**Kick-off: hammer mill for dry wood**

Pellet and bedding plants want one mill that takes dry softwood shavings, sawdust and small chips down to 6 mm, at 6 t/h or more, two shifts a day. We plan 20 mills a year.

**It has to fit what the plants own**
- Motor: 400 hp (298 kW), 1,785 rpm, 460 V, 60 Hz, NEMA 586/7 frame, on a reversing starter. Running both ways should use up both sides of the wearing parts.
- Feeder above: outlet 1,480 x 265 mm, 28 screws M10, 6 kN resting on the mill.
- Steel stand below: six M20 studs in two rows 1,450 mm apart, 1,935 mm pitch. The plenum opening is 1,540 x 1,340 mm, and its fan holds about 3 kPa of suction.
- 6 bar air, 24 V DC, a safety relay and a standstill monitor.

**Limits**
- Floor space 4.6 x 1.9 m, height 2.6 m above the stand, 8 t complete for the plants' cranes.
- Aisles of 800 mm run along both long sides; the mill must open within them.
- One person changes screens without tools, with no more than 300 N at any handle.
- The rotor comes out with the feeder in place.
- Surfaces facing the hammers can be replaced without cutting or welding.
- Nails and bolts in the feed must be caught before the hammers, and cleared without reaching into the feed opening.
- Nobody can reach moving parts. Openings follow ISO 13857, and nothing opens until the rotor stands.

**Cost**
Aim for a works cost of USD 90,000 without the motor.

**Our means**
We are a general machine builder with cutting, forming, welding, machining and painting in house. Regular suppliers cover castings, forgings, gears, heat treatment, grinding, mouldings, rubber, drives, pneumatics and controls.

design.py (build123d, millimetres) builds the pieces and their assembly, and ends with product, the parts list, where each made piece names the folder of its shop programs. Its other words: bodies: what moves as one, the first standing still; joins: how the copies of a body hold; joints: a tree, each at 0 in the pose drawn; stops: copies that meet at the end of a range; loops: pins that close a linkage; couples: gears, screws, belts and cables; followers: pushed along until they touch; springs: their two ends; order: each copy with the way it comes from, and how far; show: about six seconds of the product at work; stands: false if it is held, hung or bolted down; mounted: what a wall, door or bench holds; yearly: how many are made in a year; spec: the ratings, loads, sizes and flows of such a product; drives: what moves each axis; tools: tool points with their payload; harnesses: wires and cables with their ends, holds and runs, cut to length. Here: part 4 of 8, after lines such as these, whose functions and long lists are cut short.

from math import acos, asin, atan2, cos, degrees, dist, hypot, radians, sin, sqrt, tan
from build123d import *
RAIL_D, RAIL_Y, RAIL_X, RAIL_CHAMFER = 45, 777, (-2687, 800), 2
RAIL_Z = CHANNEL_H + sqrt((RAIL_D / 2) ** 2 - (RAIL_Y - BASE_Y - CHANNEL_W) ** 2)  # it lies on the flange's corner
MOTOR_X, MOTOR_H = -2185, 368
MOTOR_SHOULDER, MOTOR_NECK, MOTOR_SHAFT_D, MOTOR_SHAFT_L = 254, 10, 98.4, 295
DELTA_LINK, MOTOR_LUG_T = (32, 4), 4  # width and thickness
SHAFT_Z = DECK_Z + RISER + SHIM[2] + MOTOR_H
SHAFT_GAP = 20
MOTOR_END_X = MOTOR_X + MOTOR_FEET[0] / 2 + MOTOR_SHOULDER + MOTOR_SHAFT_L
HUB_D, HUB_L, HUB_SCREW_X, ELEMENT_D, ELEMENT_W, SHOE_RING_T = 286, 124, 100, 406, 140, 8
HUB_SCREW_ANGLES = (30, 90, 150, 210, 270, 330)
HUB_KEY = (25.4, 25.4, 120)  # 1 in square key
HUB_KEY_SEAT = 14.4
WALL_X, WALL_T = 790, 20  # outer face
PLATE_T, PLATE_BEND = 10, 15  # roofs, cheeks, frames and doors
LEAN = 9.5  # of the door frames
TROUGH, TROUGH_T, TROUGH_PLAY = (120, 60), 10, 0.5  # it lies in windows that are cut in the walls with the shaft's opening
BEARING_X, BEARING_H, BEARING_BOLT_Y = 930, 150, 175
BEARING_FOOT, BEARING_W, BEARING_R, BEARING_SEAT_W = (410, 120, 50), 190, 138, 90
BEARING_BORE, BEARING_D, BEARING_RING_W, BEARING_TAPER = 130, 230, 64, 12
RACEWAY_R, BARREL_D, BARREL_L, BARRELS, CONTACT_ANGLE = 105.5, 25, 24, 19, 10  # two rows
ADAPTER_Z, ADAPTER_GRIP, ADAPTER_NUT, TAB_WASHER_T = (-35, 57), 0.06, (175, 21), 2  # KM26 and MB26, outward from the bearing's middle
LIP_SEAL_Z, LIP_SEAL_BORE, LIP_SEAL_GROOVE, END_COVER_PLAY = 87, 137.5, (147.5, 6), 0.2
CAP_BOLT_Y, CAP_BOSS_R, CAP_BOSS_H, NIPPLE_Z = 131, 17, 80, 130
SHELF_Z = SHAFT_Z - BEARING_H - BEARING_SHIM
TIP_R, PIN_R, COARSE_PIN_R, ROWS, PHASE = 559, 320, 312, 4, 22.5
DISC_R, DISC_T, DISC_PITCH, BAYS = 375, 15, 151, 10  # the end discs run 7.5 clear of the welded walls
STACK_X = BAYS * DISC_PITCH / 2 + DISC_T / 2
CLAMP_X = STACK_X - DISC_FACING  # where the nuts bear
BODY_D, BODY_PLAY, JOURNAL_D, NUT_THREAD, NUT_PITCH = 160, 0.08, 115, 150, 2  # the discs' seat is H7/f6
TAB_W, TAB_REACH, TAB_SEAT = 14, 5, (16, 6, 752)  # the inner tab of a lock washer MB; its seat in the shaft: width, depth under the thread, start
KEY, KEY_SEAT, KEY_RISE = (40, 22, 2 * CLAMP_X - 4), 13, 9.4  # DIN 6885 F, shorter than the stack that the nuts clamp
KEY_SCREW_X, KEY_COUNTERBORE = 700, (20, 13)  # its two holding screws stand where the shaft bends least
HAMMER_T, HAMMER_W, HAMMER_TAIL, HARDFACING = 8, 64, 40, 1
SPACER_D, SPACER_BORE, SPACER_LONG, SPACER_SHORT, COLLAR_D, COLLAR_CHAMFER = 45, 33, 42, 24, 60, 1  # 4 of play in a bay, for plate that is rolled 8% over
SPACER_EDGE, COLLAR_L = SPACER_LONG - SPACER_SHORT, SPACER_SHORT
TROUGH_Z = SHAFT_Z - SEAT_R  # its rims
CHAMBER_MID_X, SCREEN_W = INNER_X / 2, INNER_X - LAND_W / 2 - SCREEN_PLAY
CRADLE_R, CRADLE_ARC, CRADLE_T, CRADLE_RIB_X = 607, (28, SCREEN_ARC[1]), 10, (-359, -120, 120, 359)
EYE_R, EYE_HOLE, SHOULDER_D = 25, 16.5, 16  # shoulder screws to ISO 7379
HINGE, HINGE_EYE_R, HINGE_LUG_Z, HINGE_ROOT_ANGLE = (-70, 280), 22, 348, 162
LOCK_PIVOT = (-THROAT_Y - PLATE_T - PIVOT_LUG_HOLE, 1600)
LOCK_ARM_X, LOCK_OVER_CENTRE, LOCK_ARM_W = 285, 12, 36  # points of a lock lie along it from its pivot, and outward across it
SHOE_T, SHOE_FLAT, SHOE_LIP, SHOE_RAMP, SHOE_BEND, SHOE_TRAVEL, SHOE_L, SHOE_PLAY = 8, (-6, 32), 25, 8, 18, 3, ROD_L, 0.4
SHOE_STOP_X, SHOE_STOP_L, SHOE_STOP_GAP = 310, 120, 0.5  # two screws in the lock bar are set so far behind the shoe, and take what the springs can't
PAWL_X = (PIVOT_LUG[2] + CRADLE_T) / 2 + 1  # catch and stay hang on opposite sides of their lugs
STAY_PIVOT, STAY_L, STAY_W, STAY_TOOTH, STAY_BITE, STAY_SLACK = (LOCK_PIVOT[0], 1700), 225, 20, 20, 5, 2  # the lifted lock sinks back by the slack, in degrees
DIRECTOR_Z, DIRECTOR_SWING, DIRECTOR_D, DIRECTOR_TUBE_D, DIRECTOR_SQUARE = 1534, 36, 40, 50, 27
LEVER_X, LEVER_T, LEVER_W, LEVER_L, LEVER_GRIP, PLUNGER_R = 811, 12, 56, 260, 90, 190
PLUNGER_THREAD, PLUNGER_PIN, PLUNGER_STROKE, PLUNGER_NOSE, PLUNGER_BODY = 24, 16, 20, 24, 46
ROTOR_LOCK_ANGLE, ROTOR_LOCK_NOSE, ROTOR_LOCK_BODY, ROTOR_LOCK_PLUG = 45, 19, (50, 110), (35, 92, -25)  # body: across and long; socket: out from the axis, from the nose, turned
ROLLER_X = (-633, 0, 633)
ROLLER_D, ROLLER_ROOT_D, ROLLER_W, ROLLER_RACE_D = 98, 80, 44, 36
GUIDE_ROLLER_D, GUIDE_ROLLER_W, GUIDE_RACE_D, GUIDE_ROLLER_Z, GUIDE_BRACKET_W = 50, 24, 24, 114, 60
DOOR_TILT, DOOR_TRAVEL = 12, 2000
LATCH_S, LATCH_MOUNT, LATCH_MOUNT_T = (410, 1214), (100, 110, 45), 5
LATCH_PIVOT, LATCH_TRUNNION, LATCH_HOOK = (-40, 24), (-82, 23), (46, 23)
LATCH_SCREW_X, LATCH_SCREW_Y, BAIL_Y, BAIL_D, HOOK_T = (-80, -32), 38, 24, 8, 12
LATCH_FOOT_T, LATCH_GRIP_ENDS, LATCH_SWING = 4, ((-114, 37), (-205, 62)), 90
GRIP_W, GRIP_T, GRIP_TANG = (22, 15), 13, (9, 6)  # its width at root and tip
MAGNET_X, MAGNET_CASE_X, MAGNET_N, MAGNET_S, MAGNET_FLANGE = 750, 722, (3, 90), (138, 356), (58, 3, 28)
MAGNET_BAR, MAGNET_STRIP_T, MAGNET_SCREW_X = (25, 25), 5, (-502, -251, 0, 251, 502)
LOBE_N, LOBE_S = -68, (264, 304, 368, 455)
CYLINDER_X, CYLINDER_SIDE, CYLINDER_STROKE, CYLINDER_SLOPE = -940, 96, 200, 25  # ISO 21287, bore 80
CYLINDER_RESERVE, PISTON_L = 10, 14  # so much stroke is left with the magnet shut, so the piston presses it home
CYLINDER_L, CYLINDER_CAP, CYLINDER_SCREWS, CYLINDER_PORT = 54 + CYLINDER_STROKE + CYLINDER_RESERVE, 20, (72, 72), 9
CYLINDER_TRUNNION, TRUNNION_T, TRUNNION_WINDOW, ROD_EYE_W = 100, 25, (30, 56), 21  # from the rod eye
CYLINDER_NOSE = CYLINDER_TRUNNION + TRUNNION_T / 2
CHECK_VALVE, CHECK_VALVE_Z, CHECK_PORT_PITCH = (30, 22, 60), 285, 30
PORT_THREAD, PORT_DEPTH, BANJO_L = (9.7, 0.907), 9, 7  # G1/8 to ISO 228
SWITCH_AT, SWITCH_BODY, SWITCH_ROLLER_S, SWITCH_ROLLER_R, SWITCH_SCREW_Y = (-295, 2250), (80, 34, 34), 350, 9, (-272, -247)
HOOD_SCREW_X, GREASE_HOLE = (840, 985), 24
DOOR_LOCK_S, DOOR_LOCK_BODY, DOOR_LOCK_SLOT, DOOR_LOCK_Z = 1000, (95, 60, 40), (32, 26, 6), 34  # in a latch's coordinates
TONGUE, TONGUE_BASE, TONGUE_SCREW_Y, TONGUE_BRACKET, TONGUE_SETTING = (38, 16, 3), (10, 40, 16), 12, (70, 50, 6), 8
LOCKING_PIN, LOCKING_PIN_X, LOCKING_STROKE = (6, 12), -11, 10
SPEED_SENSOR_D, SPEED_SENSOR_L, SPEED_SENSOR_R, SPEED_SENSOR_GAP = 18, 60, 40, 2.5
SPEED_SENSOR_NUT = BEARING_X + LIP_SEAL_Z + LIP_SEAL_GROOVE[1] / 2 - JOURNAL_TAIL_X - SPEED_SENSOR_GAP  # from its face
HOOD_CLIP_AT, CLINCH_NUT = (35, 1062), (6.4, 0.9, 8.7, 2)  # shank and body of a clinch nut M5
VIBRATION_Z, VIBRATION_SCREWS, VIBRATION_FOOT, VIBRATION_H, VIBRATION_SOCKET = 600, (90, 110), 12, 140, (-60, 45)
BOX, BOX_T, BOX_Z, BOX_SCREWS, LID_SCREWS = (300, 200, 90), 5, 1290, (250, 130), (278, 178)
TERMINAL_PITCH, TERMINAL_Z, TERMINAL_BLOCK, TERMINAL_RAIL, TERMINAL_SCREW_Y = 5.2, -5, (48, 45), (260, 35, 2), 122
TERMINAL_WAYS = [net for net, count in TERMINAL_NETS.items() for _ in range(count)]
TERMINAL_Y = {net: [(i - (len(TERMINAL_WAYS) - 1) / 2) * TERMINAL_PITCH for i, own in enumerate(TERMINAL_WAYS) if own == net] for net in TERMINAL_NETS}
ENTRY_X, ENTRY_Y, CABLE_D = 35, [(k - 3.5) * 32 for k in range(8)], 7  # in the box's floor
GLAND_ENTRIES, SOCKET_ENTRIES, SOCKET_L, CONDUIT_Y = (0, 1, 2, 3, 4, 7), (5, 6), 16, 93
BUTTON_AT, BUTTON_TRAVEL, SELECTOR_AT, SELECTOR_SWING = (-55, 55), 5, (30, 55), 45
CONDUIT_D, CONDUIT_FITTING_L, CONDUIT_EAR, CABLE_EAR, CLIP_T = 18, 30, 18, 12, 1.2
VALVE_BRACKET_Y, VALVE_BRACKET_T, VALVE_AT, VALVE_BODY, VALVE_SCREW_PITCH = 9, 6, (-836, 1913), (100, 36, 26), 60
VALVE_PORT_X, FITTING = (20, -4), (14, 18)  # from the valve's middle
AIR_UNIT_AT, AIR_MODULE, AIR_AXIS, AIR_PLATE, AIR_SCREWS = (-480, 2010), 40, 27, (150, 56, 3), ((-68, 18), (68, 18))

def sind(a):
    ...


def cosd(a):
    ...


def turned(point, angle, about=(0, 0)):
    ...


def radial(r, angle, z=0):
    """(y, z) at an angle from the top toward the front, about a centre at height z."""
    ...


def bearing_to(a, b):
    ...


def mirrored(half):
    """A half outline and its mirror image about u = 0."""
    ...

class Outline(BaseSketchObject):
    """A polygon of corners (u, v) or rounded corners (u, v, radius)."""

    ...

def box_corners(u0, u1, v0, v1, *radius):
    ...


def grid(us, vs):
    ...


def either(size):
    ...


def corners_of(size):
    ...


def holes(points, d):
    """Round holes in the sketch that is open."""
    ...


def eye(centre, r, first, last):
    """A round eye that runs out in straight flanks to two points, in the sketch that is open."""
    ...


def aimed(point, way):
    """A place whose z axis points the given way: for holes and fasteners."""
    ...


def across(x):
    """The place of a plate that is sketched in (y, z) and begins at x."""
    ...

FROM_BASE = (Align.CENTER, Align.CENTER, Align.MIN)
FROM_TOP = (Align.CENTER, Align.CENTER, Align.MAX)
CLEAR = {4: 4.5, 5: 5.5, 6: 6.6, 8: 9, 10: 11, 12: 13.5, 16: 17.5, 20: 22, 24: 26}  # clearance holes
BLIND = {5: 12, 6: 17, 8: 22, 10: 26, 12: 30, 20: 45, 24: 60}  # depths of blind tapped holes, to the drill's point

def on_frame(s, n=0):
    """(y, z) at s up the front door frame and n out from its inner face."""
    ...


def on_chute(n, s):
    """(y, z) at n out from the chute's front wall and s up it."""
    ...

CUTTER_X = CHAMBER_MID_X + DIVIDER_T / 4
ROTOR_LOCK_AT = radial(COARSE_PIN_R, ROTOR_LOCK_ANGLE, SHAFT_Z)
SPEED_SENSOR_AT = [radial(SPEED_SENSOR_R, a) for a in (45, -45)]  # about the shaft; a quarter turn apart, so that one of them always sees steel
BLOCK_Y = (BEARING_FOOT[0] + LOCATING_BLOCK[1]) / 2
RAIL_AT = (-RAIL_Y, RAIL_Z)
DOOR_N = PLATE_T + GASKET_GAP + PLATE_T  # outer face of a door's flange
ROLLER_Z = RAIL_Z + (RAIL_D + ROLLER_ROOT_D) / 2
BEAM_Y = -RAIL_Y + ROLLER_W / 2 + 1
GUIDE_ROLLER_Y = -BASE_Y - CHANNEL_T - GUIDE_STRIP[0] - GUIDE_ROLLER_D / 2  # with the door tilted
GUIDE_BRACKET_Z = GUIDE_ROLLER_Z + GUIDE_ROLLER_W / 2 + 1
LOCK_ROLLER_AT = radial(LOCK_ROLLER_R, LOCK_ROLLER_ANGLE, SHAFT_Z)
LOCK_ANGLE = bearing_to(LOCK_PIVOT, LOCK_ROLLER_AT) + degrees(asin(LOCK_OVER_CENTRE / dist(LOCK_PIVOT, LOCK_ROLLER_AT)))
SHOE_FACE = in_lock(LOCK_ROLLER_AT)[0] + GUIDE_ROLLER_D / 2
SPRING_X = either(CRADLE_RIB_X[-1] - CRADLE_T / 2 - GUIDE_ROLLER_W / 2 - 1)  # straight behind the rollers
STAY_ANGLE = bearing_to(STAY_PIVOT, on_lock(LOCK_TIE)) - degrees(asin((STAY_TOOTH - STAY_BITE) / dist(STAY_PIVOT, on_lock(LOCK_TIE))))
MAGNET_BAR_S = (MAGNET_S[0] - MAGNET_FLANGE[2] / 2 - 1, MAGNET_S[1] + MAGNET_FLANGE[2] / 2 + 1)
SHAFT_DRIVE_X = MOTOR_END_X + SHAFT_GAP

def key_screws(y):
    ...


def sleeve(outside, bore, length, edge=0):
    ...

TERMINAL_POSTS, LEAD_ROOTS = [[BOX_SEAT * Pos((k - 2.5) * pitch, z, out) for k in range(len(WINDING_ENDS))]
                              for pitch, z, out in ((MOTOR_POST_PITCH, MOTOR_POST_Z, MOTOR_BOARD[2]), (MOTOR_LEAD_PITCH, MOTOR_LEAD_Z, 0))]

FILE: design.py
def make_rotor_key():
    with BuildPart() as key:
        Box(*KEY, align=(Align.CENTER, Align.MIN, Align.CENTER))
        with Locations(*key_screws(KEY[1])):
            CounterBoreHole(CLEAR[12] / 2, KEY_COUNTERBORE[0] / 2, KEY_COUNTERBORE[1])
    return key.part


def make_hub_key():
    """Round-ended; it stands on y = 0 and lies along z."""
    width, height, length = HUB_KEY
    with BuildPart() as key:
        with BuildSketch(Plane.XZ):
            SlotOverall(length, width, rotation=90)
        extrude(amount=-height)
    return key.part


HUB_KEY_TOP = MOTOR_SHAFT_D / 2 - HUB_KEY_SEAT + HUB_KEY[1]
HUB_SET_Z = 45


def make_coupling_hub():
    """From the shaft's end outward."""
    with BuildPart() as hub:
        with BuildSketch(Plane.XZ):
            Outline([(MOTOR_SHAFT_D / 2, 0), (90, 0), (90, HUB_L - 56), (HUB_D / 2, HUB_L - 56), (HUB_D / 2, HUB_L), (MOTOR_SHAFT_D / 2, HUB_L)])
        revolve(axis=Axis.Z)
        with BuildSketch():
            Outline(box_corners(-HUB_KEY[0] / 2, HUB_KEY[0] / 2, 0, HUB_KEY_TOP + 0.3))
        extrude(amount=HUB_L, mode=Mode.SUBTRACT)
        with Locations(aimed((0, 90, HUB_SET_Z), (0, 1, 0))):
            Hole(12 / 2, 35)  # M12
        with Locations(*[aimed((*radial(HUB_D / 2, a), HUB_SCREW_X - SHAFT_GAP / 2), (*radial(1, a), 0)) for a in HUB_SCREW_ANGLES]):
            Hole(16 / 2, 30)  # M16
    return hub.part


def make_coupling_element():
    """One half: an elastomer arch bonded to two steel shoes."""
    r, top, half, end = HUB_D / 2, ELEMENT_D / 2, ELEMENT_W / 2, HUB_L + SHAFT_GAP / 2 - 8
    with BuildPart() as element:
        with BuildSketch(Plane.XZ):
            Outline([(r, -end), (r + SHOE_RING_T, -end), (r + SHOE_RING_T, -half), (top, -half, 40), (top, half, 40), (r + SHOE_RING_T, half), (r + SHOE_RING_T, end), (r, end),
                     (r, half - 22), (top - 22, half - 22, 18), (top - 22, 22 - half, 18), (r, 22 - half)])
        revolve(axis=Axis.Z)
        split(bisect_by=Plane.YZ.offset(-1), keep=Keep.BOTTOM)
        with Locations(*[aimed((*radial(r + SHOE_RING_T, a), z), (*radial(1, a), 0)) for a, z in grid(HUB_SCREW_ANGLES[:3], either(HUB_SCREW_X))]):
            Hole(CLEAR[16] / 2, 2 * SHOE_RING_T)
    return element.part

def plummer_block():
    """Base and cap as they are bored together, about the axis, which lies along x."""
    length, width, foot = BEARING_FOOT
    end, seat, (groove_d, groove_w) = BEARING_W / 2, BEARING_SEAT_W / 2, LIP_SEAL_GROOVE
    groove, side = [LIP_SEAL_Z + z for z in either(groove_w / 2)], CAP_BOLT_Y + CAP_BOSS_R
    with BuildPart() as block:
        with BuildSketch():
            Outline(mirrored([(end, 0), (end, 84, 3), (width / 2 + 12, 110, 10), (width / 2 - 4, BEARING_R, 10)]))
        revolve(axis=Axis.X)
        with BuildSketch(Plane.XY.offset(-BEARING_H)):
            RectangleRounded(width, length, 12)
            with Locations(*grid([0], either(BEARING_BOLT_Y))):
                SlotOverall(32, CLEAR[24], rotation=90, mode=Mode.SUBTRACT)
        extrude(amount=foot)
        with BuildSketch(Plane.XY.offset(foot - BEARING_H)):
            RectangleRounded(width - 24, 2 * side, 16)
        extrude(amount=BEARING_H - foot + 20)
        with BuildSketch():  # bosses of the cap's bolts
            SlotOverall(2 * side, 2 * CAP_BOSS_R + 4, rotation=90)
        extrude(amount=CAP_BOSS_H)
        with BuildSketch():  # seat, grease room and the seals' grooves
            Outline(mirrored([(end, 0), (end, LIP_SEAL_BORE / 2), (groove[1], LIP_SEAL_BORE / 2), (groove[1], groove_d / 2), (groove[0], groove_d / 2), (groove[0], LIP_SEAL_BORE / 2),
                              (groove[0] - 6, LIP_SEAL_BORE / 2), (groove[0] - 6, 82), (seat + 15, 102), (seat, 102), (seat, BEARING_D / 2)]))
        revolve(axis=Axis.X, mode=Mode.SUBTRACT)
    return block.part


def make_bearing_base():
    with BuildPart() as base:
        add(plummer_block())
        split(bisect_by=Plane.XY, keep=Keep.BOTTOM)
        with Locations(*grid([0], either(CAP_BOLT_Y))):
            Hole(20 / 2, BLIND[20])  # M20
    return base.part


def make_bearing_cap():
    with BuildPart() as cap:
        add(plummer_block())
        split(bisect_by=Plane.XY, keep=Keep.TOP)
        with Locations(*[(0, y, BEARING_R) for y in either(CAP_BOLT_Y)]):
            CounterBoreHole(CLEAR[20] / 2, 24, BEARING_R - CAP_BOSS_H)
        with Locations((0, 0, BEARING_R)):
            CounterBoreHole(10 / 2, GREASE_HOLE / 2, BEARING_R - NIPPLE_Z, BEARING_R - BEARING_D / 2 + 1)  # M10 x 1, over the outer ring's groove
    return cap.part


def make_bearing_outer_ring():
    """Grease passes from its groove through three holes, between the rows of rollers."""
    with BuildPart() as ring:
        with BuildSketch(Plane.XZ):
            Outline([(0, -BEARING_RING_W / 2), (BEARING_D / 2, -BEARING_RING_W / 2, 3), (BEARING_D / 2, BEARING_RING_W / 2, 3), (0, BEARING_RING_W / 2)])
            holes([(0, 0)], 2 * RACEWAY_R)
            holes([(BEARING_D / 2 + 14, 0)], 32)
        revolve(axis=Axis.Z)
        with Locations(*[aimed((*radial(BEARING_D / 2, a), 0), (*radial(1, a), 0)) for a in (0, 120, 240)]):
            Hole(9 / 2, 15)
    return ring.part


def tapered(z):
    """The radius of a bearing's bore and of its sleeve at z."""
    return (BEARING_BORE + (BEARING_RING_W / 2 - z) / BEARING_TAPER) / 2


def make_bearing_ring():
    """The inner ring, with its cage and two rows of barrel rollers."""
    half, r, reach = BEARING_RING_W / 2, BARREL_D / 2, RACEWAY_R - 0.05 - BARREL_D / 2
    track = [turned((reach - r + 1, z), CONTACT_ANGLE) for z in either(BARREL_L / 2)]
    with BuildPart() as barrel:
        with BuildSketch(Plane.XZ):
            with Locations((r + 5 - RACEWAY_R, 0)):
                Circle(RACEWAY_R - 5)
            Outline(box_corners(0, BARREL_D, *either(BARREL_L / 2)), mode=Mode.INTERSECT)
        revolve(axis=Axis.Z)
    with BuildPart() as ring:
        with BuildSketch(Plane.XZ):
            Outline([(tapered(-half), -half), (track[1][0], -half), *[(u, -v) for u, v in reversed(track)], (track[0][0], -1), (reach, -1), (reach, 1), (track[0][0], 1),
                     *track, (track[1][0], half), (tapered(half), half)])
        revolve(axis=Axis.Z)
        with Locations(*[Rot(Z=(k + row / 2) * 360 / BARRELS) * Rot(Y=lean) * Pos(reach, 0, 0) for row, lean in enumerate(either(CONTACT_ANGLE)) for k in range(BARRELS)]):
            add(barrel.part)
    return ring.part


def make_adapter_sleeve():
    """Slit; its nut drives the bearing up the taper, which presses it tight on the shaft all round."""
    (inner, outer), bore = ADAPTER_Z, JOURNAL_D - ADAPTER_GRIP
    with BuildPart() as adapter:
        with BuildSketch(Plane.XZ):
            Outline([(bore / 2, inner), (tapered(inner), inner), (BEARING_BORE / 2, BEARING_RING_W / 2), (BEARING_BORE / 2, outer), (bore / 2, outer)])
        revolve(axis=Axis.Z)
        with BuildSketch(Plane.XZ):  # the slit widens for the lock washer's tab
            Outline(mirrored([(1.5, inner), (1.5, BEARING_RING_W / 2 - 2), (TAB_SEAT[0] / 2, BEARING_RING_W / 2 - 2), (TAB_SEAT[0] / 2, outer)]))
        extrude(amount=BEARING_BORE, mode=Mode.SUBTRACT)
    return adapter.part


def make_adapter_nut():
    with BuildPart() as nut:
        with BuildSketch():
            Circle(ADAPTER_NUT[0] / 2)
            holes([(0, 0)], BEARING_BORE)
            with PolarLocations(ADAPTER_NUT[0] / 2, 4):
                Rectangle(10, 12, mode=Mode.SUBTRACT)
        extrude(amount=ADAPTER_NUT[1])
    return nut.part


def make_tab_washer(bore, nut_d):
    """Its inner tab lies in a slot under the thread; one of the outer ones is bent into a slot of the nut."""
    r = nut_d / 2
    with BuildPart() as washer:
        with BuildSketch():
            Circle(r - 12)
            with PolarLocations(r - 10, 19):
                Rectangle(16, 10)
            holes([(0, 0)], bore + 0.4)
            Outline(box_corners(*either(TAB_W / 2), 12 - r + 1, TAB_REACH - bore / 2))
        extrude(amount=TAB_WASHER_T)
        with Locations((r - 3, 0, 0)):
            Box(TAB_WASHER_T, 10, 8, align=FROM_BASE)
    return washer.part


def make_locating_ring():
    return sleeve(BEARING_D, BEARING_D - 16, (BEARING_SEAT_W - BEARING_RING_W) / 2)


def make_lip_seal():
    """Its back sits in the housing's groove, and four lips run on the journal."""
    r, back, (groove_d, groove_w) = JOURNAL_D / 2, LIP_SEAL_BORE / 2, LIP_SEAL_GROOVE
    half = [(groove_d / 2, groove_w / 2), (back, groove_w / 2), (back, 6), (r + 5, 6), (r, 8), (r, 7), (r + 4, 4.5), (r + 4, 3.5), (r, 4), (r, 3), (r + 4, 1)]
    with BuildPart() as seal:
        with BuildSketch(Plane.XZ):
            Outline([*half, *[(u, -v) for u, v in reversed(half)]])
        revolve(axis=Axis.Z)
    return seal.part


def make_bearing_end_cover():
    """It carries the two speed sensors. Retaining compound bonds and seals it in the groove of the housing's base, and the cap shuts it in."""
    with BuildPart() as cover:
        with BuildSketch():
            Circle((LIP_SEAL_GROOVE[0] - END_COVER_PLAY) / 2)
            holes(SPEED_SENSOR_AT, SPEED_SENSOR_D)  # M18 x 1
        extrude(amount=LIP_SEAL_GROOVE[1] / 2, both=True)
    return cover.part


def make_grease_nipple():
    with BuildPart() as nipple:
        with BuildSketch():
            RegularPolygon(11 / 2, 6, major_radius=False)
        extrude(amount=3)
        with BuildSketch(Plane.XZ):
            Outline([(0, -5.5), (10 / 2, -5.5), (10 / 2, 3), (2.4, 4.5), (2.4, 6), (3.25, 7.5), (2.2, 10.5), (0, 10.5)])
        revolve(axis=Axis.Z)
        Hole(1)
    return nipple.part


def make_door_roller():
    with BuildPart() as roller:
        with BuildSketch(Plane.XZ):
            Outline(box_corners(ROLLER_RACE_D / 2 + 0.03, ROLLER_D / 2, 1, ROLLER_W + 1))
            holes([(ROLLER_ROOT_D / 2 + RAIL_D / 2 + 0.5, ROLLER_W / 2 + 1)], RAIL_D + 1)
            Outline(box_corners(0, ROLLER_RACE_D / 2 + 4.1, ROLLER_W / 2 - 7.05, ROLLER_W / 2 + 9.05), mode=Mode.SUBTRACT)
        revolve(axis=Axis.Z)
    return roller.part


def make_race(outside, bore, length):
    """A roller's inner ring with its row of balls."""
    with BuildPart() as race:
        add(sleeve(outside, bore, length))
        with Locations((0, 0, length / 2 - 8)):
            add(sleeve(outside + 8, bore, 16))
    return race.part


def make_guide_roller():
    with BuildPart() as roller:
        with BuildSketch(Plane.XZ):
            Outline(box_corners(GUIDE_RACE_D / 2 + 0.03, GUIDE_ROLLER_D / 2, 1, GUIDE_ROLLER_W + 1))
            Outline(box_corners(0, GUIDE_RACE_D / 2 + 4.1, GUIDE_ROLLER_W / 2 - 7.05, GUIDE_ROLLER_W / 2 + 9.05), mode=Mode.SUBTRACT)
        revolve(axis=Axis.Z)
    return roller.part


def latch_foot():
    """The plate by which a latch or lock sits on its mount, in the part that is open."""
    with BuildSketch() as foot:
        Outline(box_corners(LATCH_SCREW_X[0] - 10, LATCH_SCREW_X[1] + 10, -LATCH_SCREW_Y - 9, LATCH_SCREW_Y + 9, 6))
        holes(grid(LATCH_SCREW_X, either(LATCH_SCREW_Y)), CLEAR[6])
    extrude(foot.sketch, amount=LATCH_FOOT_T)


def make_latch_base():
    with BuildPart() as base:
        latch_foot()
        with BuildSketch(Plane.XZ):
            eye(LATCH_PIVOT, 11, (LATCH_PIVOT[0] + 16, 4), (LATCH_PIVOT[0] - 22, 4))
        extrude(amount=4, both=True)
        with BuildSketch(Plane.XZ):
            with Locations(LATCH_PIVOT):
                Circle(4)
        extrude(amount=11, both=True)
        with Locations((LATCH_TRUNNION[0], 0, 4)):  # the lever's stop past centre
            Box(12, 18, LATCH_TRUNNION[1] - 11 - 4, align=FROM_BASE)
    return base.part


GRIP = Pos(LATCH_GRIP_ENDS[0][0], 0, LATCH_GRIP_ENDS[0][1]) * Rot(Y=-bearing_to(*LATCH_GRIP_ENDS))  # x runs to its tip
GRIP_L = dist(*LATCH_GRIP_ENDS)


def make_latch_lever():
    (x0, z0), _ = LATCH_GRIP_ENDS
    with BuildPart() as lever:
        with BuildSketch(Plane.XZ):
            with Locations(LATCH_PIVOT, LATCH_TRUNNION):
                Circle(11)
            Outline([(LATCH_PIVOT[0], LATCH_PIVOT[1] - 11), (LATCH_PIVOT[0], LATCH_PIVOT[1] + 11), (LATCH_TRUNNION[0], LATCH_TRUNNION[1] + 16), (x0 + 3, z0 + 6), (x0 - 1, z0 - 7),
                     (LATCH_TRUNNION[0] - 4, LATCH_TRUNNION[1] - 10)])
            holes([LATCH_PIVOT], 8.2)
            holes([LATCH_TRUNNION], 12.2)
        extrude(amount=9, both=True)
        with Locations(GRIP * Pos(GRIP_L / 2 - 10, 0)):
            Box(GRIP_L, *GRIP_TANG)
        with Locations((LATCH_PIVOT[0] - 6, 0, LATCH_PIVOT[1])):  # the fork round the base's lug
            Box(44, 8.6, 50, mode=Mode.SUBTRACT)
    return lever.part


def make_latch_grip():
    root, tip = GRIP_W
    with BuildPart() as grip:
        with BuildSketch(GRIP):
            eye((GRIP_L - tip / 2, 0), tip / 2, (0, -root / 2), (0, root / 2))
        extrude(amount=GRIP_T / 2, both=True)
        fillet(grip.edges().filter_by(Plane(GRIP)).sort_by(Axis.X)[:6], 4)
        with Locations(GRIP * Pos(GRIP_L / 2 - 10, 0)):
            Box(GRIP_L, *[size - 0.06 for size in GRIP_TANG], mode=Mode.SUBTRACT)
    return grip.part


def make_latch_bail():
    """U-bolt, trunnion and nuts. It swings freely: once the lever has slackened it, it is folded back to the handle, where the frame's lean keeps it."""
    x, z = LATCH_TRUNNION
    with BuildPart() as bail:
        with BuildLine(Plane.XY.offset(z)):
            FilletPolyline((x - 26, -BAIL_Y), (LATCH_HOOK[0], -BAIL_Y), (LATCH_HOOK[0], BAIL_Y), (x - 26, BAIL_Y), radius=11)
        with BuildSketch(Plane.YZ.offset(x - 26)):
            with Locations((-BAIL_Y, z)):
                Circle(BAIL_D / 2)
        sweep()
        with Locations(aimed((x, 0, z), (0, 1, 0))):
            Cylinder(6, 2 * BAIL_Y)
        with Locations(*[(x, y, z) for y in either(9.3 + 11)]):
            Box(13, 22, 14)
        with BuildSketch(Plane.YZ.offset(x)):
            with Locations(*grid(either(BAIL_Y), [z])):
                RegularPolygon(6.5, 6, major_radius=False, rotation=30)
        extrude(amount=13, both=True)
    return bail.part


def make_plunger_body(nose=PLUNGER_NOSE):
    """From its nose outward."""
    with BuildPart() as body:
        Cylinder(PLUNGER_THREAD / 2, nose, align=FROM_BASE)
        with BuildSketch(Plane.XY.offset(nose)):
            RegularPolygon(30 / 2, 6, major_radius=False)
        extrude(amount=PLUNGER_BODY - nose)
        Cylinder(PLUNGER_PIN / 2, PLUNGER_BODY, align=FROM_BASE, mode=Mode.SUBTRACT)
        with Locations((0, 0, 14)):
            Cylinder(9.7, PLUNGER_STROKE + 6, align=FROM_BASE, mode=Mode.SUBTRACT)
    return body.part


ROTOR_LOCK_SOCKET = Rot(Z=ROTOR_LOCK_PLUG[2]) * aimed((ROTOR_LOCK_PLUG[0], 0, ROTOR_LOCK_PLUG[1]), (1, 0, 0))


def make_rotor_lock():
    """From its nose outward. A sprung catch keeps its bolt out until the solenoid frees it; two contacts are shut only while the bolt is out and caught."""
    across_body, length = ROTOR_LOCK_BODY
    with BuildPart() as lock:
        add(make_plunger_body(ROTOR_LOCK_NOSE))
        with Locations((0, 0, PLUNGER_BODY)):
            add(sleeve(across_body, PLUNGER_PIN, length - PLUNGER_BODY, 1))
        with Locations(ROTOR_LOCK_SOCKET):
            Cylinder(6, 12, align=FROM_TOP)  # socket M12
    return lock.part


def make_plunger_pin(body=PLUNGER_BODY):
    """Engaged, in a body of that length."""
    r = PLUNGER_PIN / 2 - 0.05
    with BuildPart() as pin:
        with BuildSketch(Plane.XZ):
            Outline([(0, -PLUNGER_STROKE), (r - 1.5, -PLUNGER_STROKE), (r, 1.5 - PLUNGER_STROKE), (r, 14), (9.5, 14), (9.5, 20), (r, 20), (r, body), (12, body),
                     (12, body + 16, 4), (21, body + 22, 2), (21, body + 32, 5), (0, body + 32)])
        revolve(axis=Axis.Z)
    return pin.part


def make_plate_magnet():
    """Across the mill and up the chute, in a stainless case with a flange all round."""
    n, thick, width = MAGNET_FLANGE
    with BuildPart() as magnet:
        with BuildSketch(Plane.XY.offset(MAGNET_N[0])):
            Outline(box_corners(*either(MAGNET_CASE_X), *MAGNET_S))
        extrude(amount=MAGNET_N[1] - MAGNET_N[0])
        fillet(magnet.edges().group_by(Axis.Z)[-1], 3)
        with BuildSketch(Plane.XY.offset(n)):
            Outline(box_corners(-MAGNET_X, MAGNET_X, MAGNET_S[0] - width, MAGNET_S[1] + width))
            holes(grid(MAGNET_SCREW_X, MAGNET_BAR_S), CLEAR[10])
        extrude(amount=thick)
    return magnet.part


CYLINDER_PORT_Z = (CYLINDER_NOSE + CYLINDER_PORT, CYLINDER_NOSE + CYLINDER_L - CYLINDER_PORT)
CYLINDER_THREADS = [aimed((u, v, CYLINDER_NOSE), (0, 0, -1)) for u, v in corners_of(CYLINDER_SCREWS)]
CHECK_VALVE_Y = -(CYLINDER_SIDE + CHECK_VALVE[1]) / 2
CYLINDER_PORTS = [aimed((0, -CYLINDER_SIDE / 2, z), (0, -1, 0)) for z in CYLINDER_PORT_Z]
CHECK_PORTS = [aimed((CHECK_VALVE[0] / 2 + FITTING[1], CHECK_VALVE_Y, CHECK_VALVE_Z + z), (1, 0, 0)) for z in either(CHECK_PORT_PITCH / 2)]


def make_cylinder_body():
    """Along z from the rod eye; its ports lie in the end caps and look toward -y."""
    with BuildPart() as body:
        with BuildSketch(Plane.XY.offset(CYLINDER_NOSE)):
            RectangleRounded(CYLINDER_SIDE, CYLINDER_SIDE, 10)
        extrude(amount=CYLINDER_L)
        with Locations((0, 0, CYLINDER_NOSE)):
            Cylinder(20.1 / 2, CYLINDER_CAP, align=FROM_BASE, mode=Mode.SUBTRACT)
        with Locations((0, 0, CYLINDER_NOSE + CYLINDER_CAP)):
            Cylinder(80 / 2, CYLINDER_L - 2 * CYLINDER_CAP, align=FROM_BASE, mode=Mode.SUBTRACT)
        with Locations(*CYLINDER_THREADS):
            Hole(10 / 2, CYLINDER_CAP)  # M10
        with Locations(*CYLINDER_PORTS):
            Hole(PORT_THREAD[0] / 2, PORT_DEPTH)
    return body.part


def make_pilot_check_valve():
    """It is piped to both ports by banjo bolts, and lets air out of one only while the other is fed."""
    with BuildPart() as valve:
        with Locations((0, CHECK_VALVE_Y, CHECK_VALVE_Z)):
            Box(*CHECK_VALVE)
        with Locations((0, CHECK_VALVE_Y, CYLINDER_PORT_Z[0])):
            Cylinder(8 / 2, CYLINDER_PORT_Z[1] - CYLINDER_PORT_Z[0], align=FROM_BASE)
        with Locations(*CYLINDER_PORTS):
            Cylinder(FITTING[0] / 2, CHECK_VALVE[1], align=FROM_BASE)
            Cylinder(PORT_THREAD[0] / 2, BANJO_L, align=FROM_TOP)
        with Locations(*CHECK_PORTS):  # push-in 8
            Cylinder(FITTING[0] / 2, FITTING[1], align=FROM_TOP)
    return valve.part


def make_cylinder_rod():
    """Drawn in, with its piston and rod eye."""
    piston = CYLINDER_NOSE + CYLINDER_CAP + CYLINDER_STROKE
    with BuildPart() as rod:
        with Locations((0, 0, 16)):
            Cylinder(10, piston - 16, align=FROM_BASE)
        with Locations((0, 0, piston)):
            Cylinder(79.9 / 2, PISTON_L, align=FROM_BASE)
        with BuildSketch(Plane.XY.offset(40)):
            RegularPolygon(12, 6, major_radius=False)
        extrude(amount=22)
        with Locations(Rot(Y=90)):
            Cylinder(21, ROD_EYE_W)
            Cylinder(16.1 / 2, ROD_EYE_W, mode=Mode.SUBTRACT)
    return rod.part


def make_limit_switch():
    """Sketched in (y, z) about its lever's axis; it stands out toward -z."""
    length, width, height = SWITCH_BODY
    with BuildPart() as switch:
        with BuildSketch():
            Outline(box_corners(-20, length - 20, -width / 2, width / 2, 5))
            holes([(y - SWITCH_AT[0], 0) for y in SWITCH_SCREW_Y], CLEAR[5])
        extrude(amount=-height)
        with Locations((0, 0, -height)):
            Cylinder(4, 10, align=FROM_TOP)
        with Locations(aimed((length - 20, 0, -height / 2), (1, 0, 0))):  # conduit fitting
            Cylinder(13, CONDUIT_FITTING_L, align=FROM_BASE)
    return switch.part


def make_switch_lever():
    height = SWITCH_BODY[2]
    roller = tuple(a - b for a, b in zip(on_chute(LOBE_N - SWITCH_ROLLER_R, SWITCH_ROLLER_S), SWITCH_AT))
    with BuildPart() as lever:
        with BuildSketch(Plane.XY.offset(-height - 0.5)):
            with Locations((roller[0] / 2, roller[1] / 2)):
                SlotOverall(hypot(*roller) + 16, 16, rotation=bearing_to((0, 0), roller))
            holes([(0, 0)], 8.1)
        extrude(amount=-7)
        with Locations((*roller, -height - 0.5)):
            Cylinder(SWITCH_ROLLER_R, height - 2, align=FROM_BASE)
    return lever.part


DOOR_LOCK_SOCKET = aimed((PLATE_T - DOOR_LOCK_BODY[0] - 10, 0, DOOR_LOCK_Z), (-1, 0, 0))
LOCKING_PIN_SEAT = Pos(LOCKING_PIN_X, 0, DOOR_LOCK_Z - LOCKING_PIN[1] / 2)
TONGUE_SCREWS = [aimed((DOOR_N, y, DOOR_LOCK_Z), (1, 0, 0)) for y in either(TONGUE_SCREW_Y)]
VIBRATION_PLUG = aimed((VIBRATION_SOCKET[0], 0, VIBRATION_SOCKET[1]), (-1, 0, 0))


def make_door_lock():
    """In a latch's coordinates. A spring holds its pin in the tongue; its solenoid frees the door once the rotor stands."""
    length, width, height = DOOR_LOCK_BODY
    back, low, high = PLATE_T - length, DOOR_LOCK_Z - height / 2, DOOR_LOCK_Z + height / 2
    with BuildPart() as lock:
        latch_foot()
        with BuildSketch(Plane.XZ):
            Outline([(back, LATCH_FOOT_T), (back + width, LATCH_FOOT_T), (back + width, low), (PLATE_T, low), (PLATE_T, high, 3), (back, high, 3)])
        extrude(amount=width / 2, both=True)
        with Locations((PLATE_T - DOOR_LOCK_SLOT[0] / 2, 0, DOOR_LOCK_Z)):
            Box(*DOOR_LOCK_SLOT, mode=Mode.SUBTRACT)
        with Locations(LOCKING_PIN_SEAT):
            Cylinder(LOCKING_PIN[0] / 2 + 0.05, LOCKING_PIN[1] + LOCKING_STROKE, align=FROM_BASE, mode=Mode.SUBTRACT)
        with Locations((back + width / 2, 0, high)):  # release by key, for a power failure
            Cylinder(7, 2, align=FROM_BASE)
        with Locations(DOOR_LOCK_SOCKET):
            Cylinder(6, 10, align=FROM_TOP)  # socket M12
    return lock.part


def make_locking_pin():
    with BuildPart() as pin:
        Cylinder(LOCKING_PIN[0] / 2, LOCKING_PIN[1], align=FROM_BASE)
    return pin.part


def make_lock_tongue():
    with BuildPart() as tongue:
        with Locations((DOOR_N - TONGUE_BASE[0] / 2, 0, DOOR_LOCK_Z)):
            Box(*TONGUE_BASE)
        with BuildSketch(Plane.XY.offset(DOOR_LOCK_Z)):
            root, half = DOOR_N - TONGUE_BASE[0], TONGUE[1] / 2
            Outline([(root, -half), (root, half), (root - TONGUE[0], half, 4), (root - TONGUE[0], -half, 4)])
            holes([(LOCKING_PIN_X, 0)], LOCKING_PIN[0] + 2)
        extrude(amount=TONGUE[2] / 2, both=True)
        with Locations(*TONGUE_SCREWS):
            Hole(5 / 2, TONGUE_BASE[0])  # M5
    return tongue.part


def make_speed_sensor():
    """From its face outward, with its lock nut; it counts the slot in the shaft's tail."""
    with BuildPart() as sensor:
        Cylinder(SPEED_SENSOR_D / 2, SPEED_SENSOR_L - 10, align=FROM_BASE)
        Cylinder(6, SPEED_SENSOR_L, align=FROM_BASE)  # socket M12
        with BuildSketch(Plane.XY.offset(SPEED_SENSOR_NUT)):
            RegularPolygon(24 / 2, 6, major_radius=False)
        extrude(amount=4)
    return sensor.part


def make_vibration_switch():
    with BuildPart() as switch:
        with BuildSketch():
            RectangleRounded(VIBRATION_SCREWS[0] + 28, VIBRATION_SCREWS[1] + 28, 12)
            holes(corners_of(VIBRATION_SCREWS), CLEAR[8])
        extrude(amount=VIBRATION_FOOT)
        with BuildSketch(Plane.XY.offset(VIBRATION_FOOT)):
            RectangleRounded(VIBRATION_SCREWS[0] + 10, VIBRATION_SCREWS[1] - 26, 14)
        extrude(amount=70)
        Cylinder(41, VIBRATION_H, align=FROM_BASE)
        fillet(switch.edges().sort_by(Axis.Z)[-1], 14)
        with Locations(VIBRATION_PLUG):
            Cylinder(6, 12, align=FROM_TOP)  # socket M12
    return switch.part


BOX_ENTRIES = [aimed((y, -BOX[1] / 2, ENTRY_X), (0, -1, 0)) for y in ENTRY_Y]
ENTRY_THREADS = [16 if i in SOCKET_ENTRIES else 12 for i in range(len(ENTRY_Y))]  # all x 1.5
CONDUIT_ENTRY = aimed((CONDUIT_Y, BOX[1] / 2, ENTRY_X), (0, 1, 0))
TERMINAL_FLOOR = BOX_T + 8


def make_junction_box():
    """Die-cast; it stands on its back, with its glands toward -y."""
    width, height, depth = BOX
    with BuildPart() as box:
        with BuildSketch():
            RectangleRounded(width, height, 8)
        extrude(amount=depth)
        with BuildSketch(Plane.XY.offset(BOX_T)):
            Rectangle(width - 2 * BOX_T, height - 2 * BOX_T)
            holes(corners_of(LID_SCREWS), 18)
        extrude(amount=depth, mode=Mode.SUBTRACT)
        with Locations(*[(y, TERMINAL_Z, 0) for y in either(TERMINAL_SCREW_Y)]):
            Cylinder(7, TERMINAL_FLOOR, align=FROM_BASE)
        with Locations(*[(y, TERMINAL_Z, TERMINAL_FLOOR) for y in either(TERMINAL_SCREW_Y)]):
            Hole(5 / 2, 9)  # M5
        with Locations(*[(u, v, depth) for u, v in corners_of(LID_SCREWS)]):
            Hole(5 / 2, 14)  # M5
        with Locations(*[(u, v, BOX_T) for u, v in corners_of(BOX_SCREWS)]):
            Hole(CLEAR[6] / 2, BOX_T)
        for entry, d in zip(BOX_ENTRIES, ENTRY_THREADS):
            with Locations(entry):
                Hole(d / 2, BOX_T)
        with Locations(CONDUIT_ENTRY):
            Hole(25 / 2, BOX_T)  # M25 x 1.5
    return box.part


def make_box_lid():
    with BuildPart() as lid:
        with BuildSketch():
            RectangleRounded(*BOX[:2], 8)
            holes(corners_of(LID_SCREWS), CLEAR[5])
            holes([BUTTON_AT, SELECTOR_AT], 22)
        extrude(amount=BOX_T)
    return lid.part


def make_terminal_strip():
    with BuildPart() as strip:
        with BuildSketch():
            Rectangle(*TERMINAL_RAIL[:2])
            holes(grid(either(TERMINAL_SCREW_Y), [0]), CLEAR[5])
        extrude(amount=TERMINAL_RAIL[2])
        with BuildSketch(Plane.YZ):
            Outline(mirrored([(TERMINAL_BLOCK[0] / 2, TERMINAL_RAIL[2]), (TERMINAL_BLOCK[0] / 2, TERMINAL_BLOCK[1] - 12), (TERMINAL_BLOCK[0] / 2 - 10, TERMINAL_BLOCK[1])]))
        extrude(amount=len(TERMINAL_WAYS) * TERMINAL_PITCH / 2, both=True)
        with BuildSketch(Plane.XY.offset(TERMINAL_BLOCK[1])):  # the bridges
            for ways in TERMINAL_Y.values():
                if len(ways) > 1:
                    Outline(box_corners(ways[0] - 2, ways[-1] + 2, -2, 2))
        extrude(amount=2)
    return strip.part


def make_panel_switch(collar_d):
    """Collar, M22 neck and contact block; the lid's face is z = 0."""
    with BuildPart() as body:
        Cylinder(collar_d / 2, 2, align=FROM_BASE)
        Cylinder(15, 12, align=FROM_BASE)
        Cylinder(22 / 2, 40, align=FROM_TOP)
        with Locations((0, 0, -40)):
            Box(15, 15, 24, align=FROM_BASE)
        Cylinder(14.1 / 2, 12, align=FROM_BASE, mode=Mode.SUBTRACT)
    return body.part


def make_stop_mushroom():
    with BuildPart() as head:
        with BuildSketch(Plane.XZ):
            Outline([(0, BUTTON_TRAVEL), (7, BUTTON_TRAVEL), (7, 20), (20, 20), (20, 32, 8), (0, 32)])
        revolve(axis=Axis.Z)
    return head.part


def make_selector_knob():
    with BuildPart() as knob:
        with BuildSketch(Plane.XZ):
            Outline([(0, 0), (7, 0), (7, 12), (14, 12), (14, 17, 2), (0, 17)])
        revolve(axis=Axis.Z)
        with BuildSketch(Plane.XY.offset(13)):
            RectangleRounded(8, 36, 3)
        extrude(amount=16)
    return knob.part


def make_gland(thread, flats, length, bore):
    neck, cap = 0.4 * flats, 0.56 * flats
    with BuildPart() as gland:
        with BuildSketch():
            RegularPolygon(flats / 2, 6, major_radius=False)
        extrude(amount=3.5)
        with BuildSketch(Plane.XZ):
            Outline([(0, -8), (thread / 2, -8), (thread / 2, 3.5), (neck, 3.5), (neck, 5.5), (cap, 5.5), (cap, length - 6), (neck, length), (0, length)])
        revolve(axis=Axis.Z)
        Hole(bore / 2)
    return gland.part


def make_site_socket():
    with BuildPart() as socket:
        with BuildSketch():
            RegularPolygon(19 / 2, 6, major_radius=False)
        extrude(amount=4)
        Cylinder(16 / 2, 8, align=FROM_TOP)
        Cylinder(12 / 2, SOCKET_L, align=FROM_BASE)
        with Locations((0, 0, SOCKET_L)):
            Hole(8.2 / 2, 9)  # M12 male, A-coded, 8 poles
        with Locations((0, 0, SOCKET_L - 9)):
            Cylinder(0.4, 6, align=FROM_BASE)
            with PolarLocations(2.75, 7):
                Cylinder(0.4, 6, align=FROM_BASE)
    return socket.part


def make_p_clip(d, ear):
    """About a cable that lies along x on z = 0; its ear points to +y."""
    with BuildPart() as clip:
        with BuildSketch(Plane.YZ):
            with Locations((0, d / 2 + CLIP_T)):
                Circle(d / 2 + CLIP_T)
            Outline(box_corners(0, ear + 7, 0, 2 * CLIP_T))
            holes([(0, d / 2 + CLIP_T)], d)
        extrude(amount=6.5, both=True)
        with Locations((0, ear, 2 * CLIP_T)):
            Hole(CLEAR[5] / 2, 2 * CLIP_T)
    return clip.part


VALVE_INLET = aimed((0, -VALVE_BODY[1] / 2 - FITTING[1] + FITTING[0] / 2 + 1, VALVE_BODY[2] / 2 - FITTING[1]), (0, 0, -1))
AIR_INLET, AIR_OUTLET = [aimed((side * (1.5 * AIR_MODULE + FITTING[1]), 0, AIR_AXIS), (side, 0, 0)) for side in (-1, 1)]


def make_solenoid_valve():
    """It lies on z = 0 with its coil toward +x: two fittings to the cylinder at +y, supply and silencers at -y."""
    length, height, thick = VALVE_BODY
    with BuildPart() as valve:
        with BuildSketch():
            Rectangle(length, height)
            with Locations((length / 2 + 15, 0)):
                RectangleRounded(30, height - 6, 3)
            holes(grid(either(VALVE_SCREW_PITCH / 2), [0]), CLEAR[4])
        extrude(amount=thick)
        with Locations(*[aimed((x, height / 2, thick / 2), (0, 1, 0)) for x in VALVE_PORT_X], *[aimed((x, -height / 2, thick / 2), (0, -1, 0)) for x in (-20, 0, 20)]):
            Cylinder(FITTING[0] / 2, FITTING[1], align=FROM_BASE)
        with Locations(VALVE_INLET):  # the supply's elbow
            Cylinder(FITTING[0] / 2 - 0.5, FITTING[1], align=FROM_TOP)
    return valve.part


def make_air_unit():
    """Its back lies on z = 0. The air passes the dump valve, the filter-regulator and the soft start, toward +x."""
    half = AIR_MODULE / 2
    with BuildPart() as service:
        with BuildSketch():
            RectangleRounded(*AIR_PLATE[:2], 4)
            holes(AIR_SCREWS, CLEAR[5])
        extrude(amount=AIR_PLATE[2])
        with BuildSketch(Plane.XZ):
            with Locations((0, AIR_AXIS)), GridLocations(AIR_MODULE, 0, 3, 1):
                RectangleRounded(AIR_MODULE - 1, AIR_MODULE, 4)
            Outline(box_corners(*either(AIR_MODULE + 10), AIR_PLATE[2], AIR_AXIS + 10))
        extrude(amount=half, both=True)
        with BuildSketch(Plane.XY.offset(AIR_AXIS)):  # the regulator's knob, the filter's bowl and its drain
            Outline([(0, half + 38), (15, half + 38, 3), (15, half), (18, -half), (18, -half - 62, 12), (4, -half - 62), (4, -half - 74), (0, -half - 74)])
        revolve(axis=Axis((0, 0, AIR_AXIS), (0, 1, 0)))
        with Locations(aimed((-AIR_MODULE, half, AIR_AXIS), (0, 1, 0))):  # the dump valve's knob, which takes a padlock
            Cylinder(16, 8, align=FROM_BASE)
        with BuildSketch(Plane.XY.offset(AIR_AXIS)):
            Outline(box_corners(-AIR_MODULE - 14, 14 - AIR_MODULE, half, half + 24, 3))
            holes([(-AIR_MODULE, half + 16)], 7)
        extrude(amount=3, both=True)
        with Locations(aimed((-AIR_MODULE, -half, AIR_AXIS), (0, -1, 0))):  # its silencer
            Cylinder(8, 30, align=FROM_BASE)
        with Locations((0, 0, AIR_AXIS + half)):  # gauge
            Cylinder(half - 1, 16, align=FROM_BASE)
        with Locations(AIR_INLET, AIR_OUTLET):
            Cylinder(FITTING[0] / 2, FITTING[1] + 1, align=FROM_TOP)
        with Locations(AIR_INLET):
            Hole(8.1 / 2, 17)  # push-in 8
    return service.part


# ==== Standard parts ====
HEX = {6: (10, 4, 5.2), 8: (13, 5.3, 6.8), 10: (16, 6.4, 8.4), 12: (18, 7.5, 10.8), 16: (24, 10, 14.8), 20: (30, 12.5, 18), 24: (36, 15, 21.5)}  # flats, head, nut
WASHER = {5: (5.3, 10, 1), 6: (6.4, 17, 3), 10: (10.5, 20, 2), 12: (13, 19.5, 2), 16: (17, 30, 3), 20: (21, 37, 3), 24: (25, 44, 4)}
CAP_HEAD = {4: 7, 5: 8.5, 6: 10, 10: 16, 12: 18, 16: 24}
BUTTON_HEAD = {10: (17.5, 5.5)}


def make_stud(d, length):
    with BuildPart() as stud:
        Cylinder(d / 2, length, align=FROM_TOP)
    return stud.part


def make_dowel(d, length):
    with BuildPart() as dowel:
        Cylinder(d / 2, length, align=FROM_BASE)
        chamfer(dowel.edges().filter_by(GeomType.CIRCLE), d / 10)
    return dowel.part


def make_spring_pin(d, length):
    with BuildPart() as pin:
        with BuildSketch():
            Circle(d / 2 + 0.04)  # as it sits in its hole
            holes([(0, 0)], 0.6 * d)
            Outline(box_corners(-0.5, 0.5, 0, d), mode=Mode.SUBTRACT)
        extrude(amount=length)
    return pin.part


def make_bush(outside, bore, length):
    return sleeve(outside, bore, length)


def make_hex_bolt(d, length):
    with BuildPart() as bolt:
        with BuildSketch():
            RegularPolygon(HEX[d][0] / 2, 6, major_radius=False)
        extrude(amount=HEX[d][1])
        Cylinder(d / 2, length, align=FROM_TOP)
    return bolt.part


def make_cap_screw(d, length):
    with BuildPart() as screw:
        Cylinder(CAP_HEAD[d] / 2, d, align=FROM_BASE)
        Cylinder(d / 2, length, align=FROM_TOP)
    return screw.part


def make_button_screw(d, length):
    across_head, height = BUTTON_HEAD[d]
    with BuildPart() as screw:
        Cylinder(across_head / 2, height, align=FROM_BASE)
        fillet(screw.edges().sort_by(Axis.Z)[-1], 0.8 * height)
        Cylinder(d / 2, length, align=FROM_TOP)
    return screw.part


def make_countersunk_screw(d, length):
    with BuildPart() as screw:
        Cone(d / 2, 1.12 * d, 0.62 * d, align=FROM_TOP)
        Cylinder(d / 2, length, align=FROM_TOP)
    return screw.part


def make_shoulder_screw(length):
    """ISO 7379, 16 with M12; the origin lies under its head."""
    with BuildPart() as screw:
        Cylinder(24 / 2, 11, align=FROM_BASE)
        Cylinder((SHOULDER_D - 0.05) / 2, length, align=FROM_TOP)  # f9
        Cylinder(12 / 2, length + 18, align=FROM_TOP)
        with BuildSketch(Plane.XY.offset(11)):
            RegularPolygon(8 / 2, 6, major_radius=False)
        extrude(amount=-6, mode=Mode.SUBTRACT)
    return screw.part


def make_nut(d, height=None):
    with BuildPart() as nut:
        with BuildSketch():
            RegularPolygon(HEX[d][0] / 2, 6, major_radius=False)
            holes([(0, 0)], d)
        extrude(amount=height or HEX[d][2])
    return nut.part


def make_lock_nut(d, height):
    """Its crown is squeezed out of round, and grips the thread."""
    with BuildPart() as nut:
        add(make_nut(d, 0.75 * height))
        add(sleeve(HEX[d][0] - 1, d, height))
    return nut.part


def make_clinch_nut():
    shank_d, shank_l, body_d, body_l = CLINCH_NUT
    with BuildPart() as nut:
        Cylinder(body_d / 2, body_l, align=FROM_BASE)
        Cylinder(shank_d / 2, shank_l, align=FROM_TOP)
        Hole(5 / 2)
    return nut.part


def make_wing_nut():
    with BuildPart() as nut:
        Cone(10, 8, 13, align=FROM_BASE)
        with BuildSketch(Plane.XZ):
            Outline(mirrored([(8, 4), (25, 20), (17, 26), (7, 13)]))
        extrude(amount=2, both=True)
        Hole(10 / 2)
    return nut.part


def make_washer(d):
    bore, outside, thick = WASHER[d]
    return sleeve(outside, bore, thick)


# ==== Where each copy stands ====
HOME, HALF_TURN = Location(), Rot(Z=180)
SIDES = (-1, 1)


def both(places):
    """The places, then the same turned half round about the middle of the chamber."""
    return [*places, *[HALF_TURN * place for place in places]]


def behind(place, x):
    """The place turned half round about an upright at x."""
    return Pos(2 * x, 0, 0) * HALF_TURN * place


def within(outer, inner):
    return [a * b for a in outer for b in inner]


def on_walls(points, x):
    """Fasteners that point away from the chamber at -x and at +x."""
    return [aimed((side * x, y, z), (side, 0, 0)) for side in SIDES for y, z in points]


def upright(points, z, way=1):
    return [aimed((x, y, z), (0, 0, way)) for x, y in points]


def latch_seat(s, side):
    return Plane(origin=(side * (WALL_X + LATCH_MOUNT[2]), *on_frame(s)), x_dir=(0, -cosd(LEAN), sind(LEAN)), z_dir=(side, 0, 0)).location

def row_stack(row):
    """Name and z of what one hammer pin carries; neighbouring rows start from opposite discs of a bay, so that their tracks cover the screen evenly."""
    width, stack = {"Hammer": HAMMER_T, "Long spacer": SPACER_LONG, "Pin collar": COLLAR_L, "Short spacer": SPACER_SHORT, "Edge spacer": SPACER_EDGE}, []
    for k in range(BAYS):
        start = ["Edge spacer", "Hammer", "Short spacer"] if k + row % 2 in (0, BAYS // 2, BAYS) else ["Hammer", "Long spacer"]
        bay = [*start, "Hammer", "Long spacer", "Hammer", "Short spacer"]
        if k + row % 2 in (0, BAYS):
            bay[:3] = "Pin collar", "Hammer", "Edge spacer"
        elif k in (0, BAYS - 1):
            bay[-1] = "Pin collar"
        bay = bay[::-1 if row % 2 else 1]
        play = (DISC_PITCH - DISC_T - sum(width[name] for name in bay)) / (len(bay) + 1)
        stack += [(name, k * DISC_PITCH - STACK_X + DISC_T + sum(width[n] + play for n in bay[:i]) + play) for i, name in enumerate(bay)]
    return stack


FRAME = Plane(origin=(0, *on_frame(0)), x_dir=(1, 0, 0), z_dir=(0, -cosd(LEAN), sind(LEAN))).location
AXIS = Pos(0, SHAFT_Z)
ROTOR = across(0) * AXIS * Rot(Z=PHASE)
PINS = [ROTOR * Rot(Z=360 / ROWS * row) * Pos(0, PIN_R) for row in range(ROWS)]
STACK_ENDS = [ROTOR * Rot(Y=a) * Pos(0, 0, CLAMP_X) for a in (180, 0)]
HUBS = [ROTOR * Pos(0, 0, MOTOR_END_X) * Rot(Y=180), ROTOR * Pos(0, 0, SHAFT_DRIVE_X)]
HOUSINGS = [Pos(x, 0, SHAFT_Z) for x in either(BEARING_X)]
BEARINGS = [ROTOR * Rot(Y=a) * Pos(0, 0, BEARING_X) for a in (180, 0)]  # z points outward
LOCATING_BLOCKS = [Pos(x, y, SHELF_Z) for x, y in grid(either(BEARING_X), either(BLOCK_Y))]
MOTOR = Pos(MOTOR_X, 0, SHAFT_Z)
MOTOR_LUGS = [MOTOR * post * Pos(0, 0, DELTA_LINK[1]) for post in TERMINAL_POSTS]
TROUGH_FLOORS = [Pos(x, 0, TROUGH_Z - TROUGH[1] + TROUGH_T) for x in either(CUTTER_X)]
CRADLES = both([across(x) for x in either(CHAMBER_MID_X)])
LOCKS = within(CRADLES, [Pos(*LOCK_PIVOT) * Rot(Z=LOCK_ANGLE) * Rot(X=180)])
STAYS = within(CRADLES, [Pos(*STAY_PIVOT, PAWL_X) * Rot(Z=STAY_ANGLE) * Rot(X=180)])
CATCHES = within(LOCKS, [Pos(0, 0, PAWL_X)])
LOCK_ROLLERS = within(CRADLES, [aimed((*LOCK_ROLLER_AT, side * (CRADLE_RIB_X[-1] - CRADLE_T / 2)), (0, 0, -side)) for side in SIDES])
PIVOT_SCREWS = [*[aimed((*pivot, side * (w - CRADLE_T / 2 - 1)), (0, 0, -side)) for pivot, w in ((HINGE, CRADLE_RIB_X[-1]), (LOCK_PIVOT, LOCK_ARM_X)) for side in SIDES],
                *[aimed((*pivot, side * (PAWL_X + CRADLE_T / 2 + 1)), (0, 0, side)) for pivot, side in zip((LOCK_PIVOT, STAY_PIVOT), SIDES)]]  # of a carriage, its lock, catch and stay
SPRING_SEATS = within(LOCKS, [aimed((SHOE_FACE + SHOE_T, LOCK_OVER_CENTRE, w), (1, 0, 0)) for w in SPRING_X])
SHOE_STOPS = within(LOCKS, [aimed((0, LOCK_OVER_CENTRE, w), (1, 0, 0)) for w in either(SHOE_STOP_X)])
DIRECTOR = Pos(0, 0, DIRECTOR_Z) * Rot(X=DIRECTOR_SWING)
PLUNGER = DIRECTOR * aimed((LEVER_X + LEVER_T - PLUNGER_NOSE, 0, PLUNGER_R), (1, 0, 0))
ROTOR_LOCK = across(WALL_X - ROTOR_LOCK_NOSE) * Pos(*ROTOR_LOCK_AT)
ON_RAIL = Pos(0, *RAIL_AT) * Rot(X=-DOOR_TILT)  # of what stands square when the door is tilted
BRACKETS = both([ON_RAIL * Pos(x, GUIDE_ROLLER_Y + RAIL_Y, GUIDE_BRACKET_Z - RAIL_Z) for x in ROLLER_X])
GUIDE_ROLLERS = within(BRACKETS, [Rot(X=180)])
ROLLERS = both([aimed((x, BEAM_Y, ROLLER_Z), (0, -1, 0)) for x in ROLLER_X])
LATCHES = both([latch_seat(s, side) for side in SIDES for s in LATCH_S])
DOOR_LOCKS = [latch_seat(DOOR_LOCK_S, 1), HALF_TURN * latch_seat(DOOR_LOCK_S, -1)]
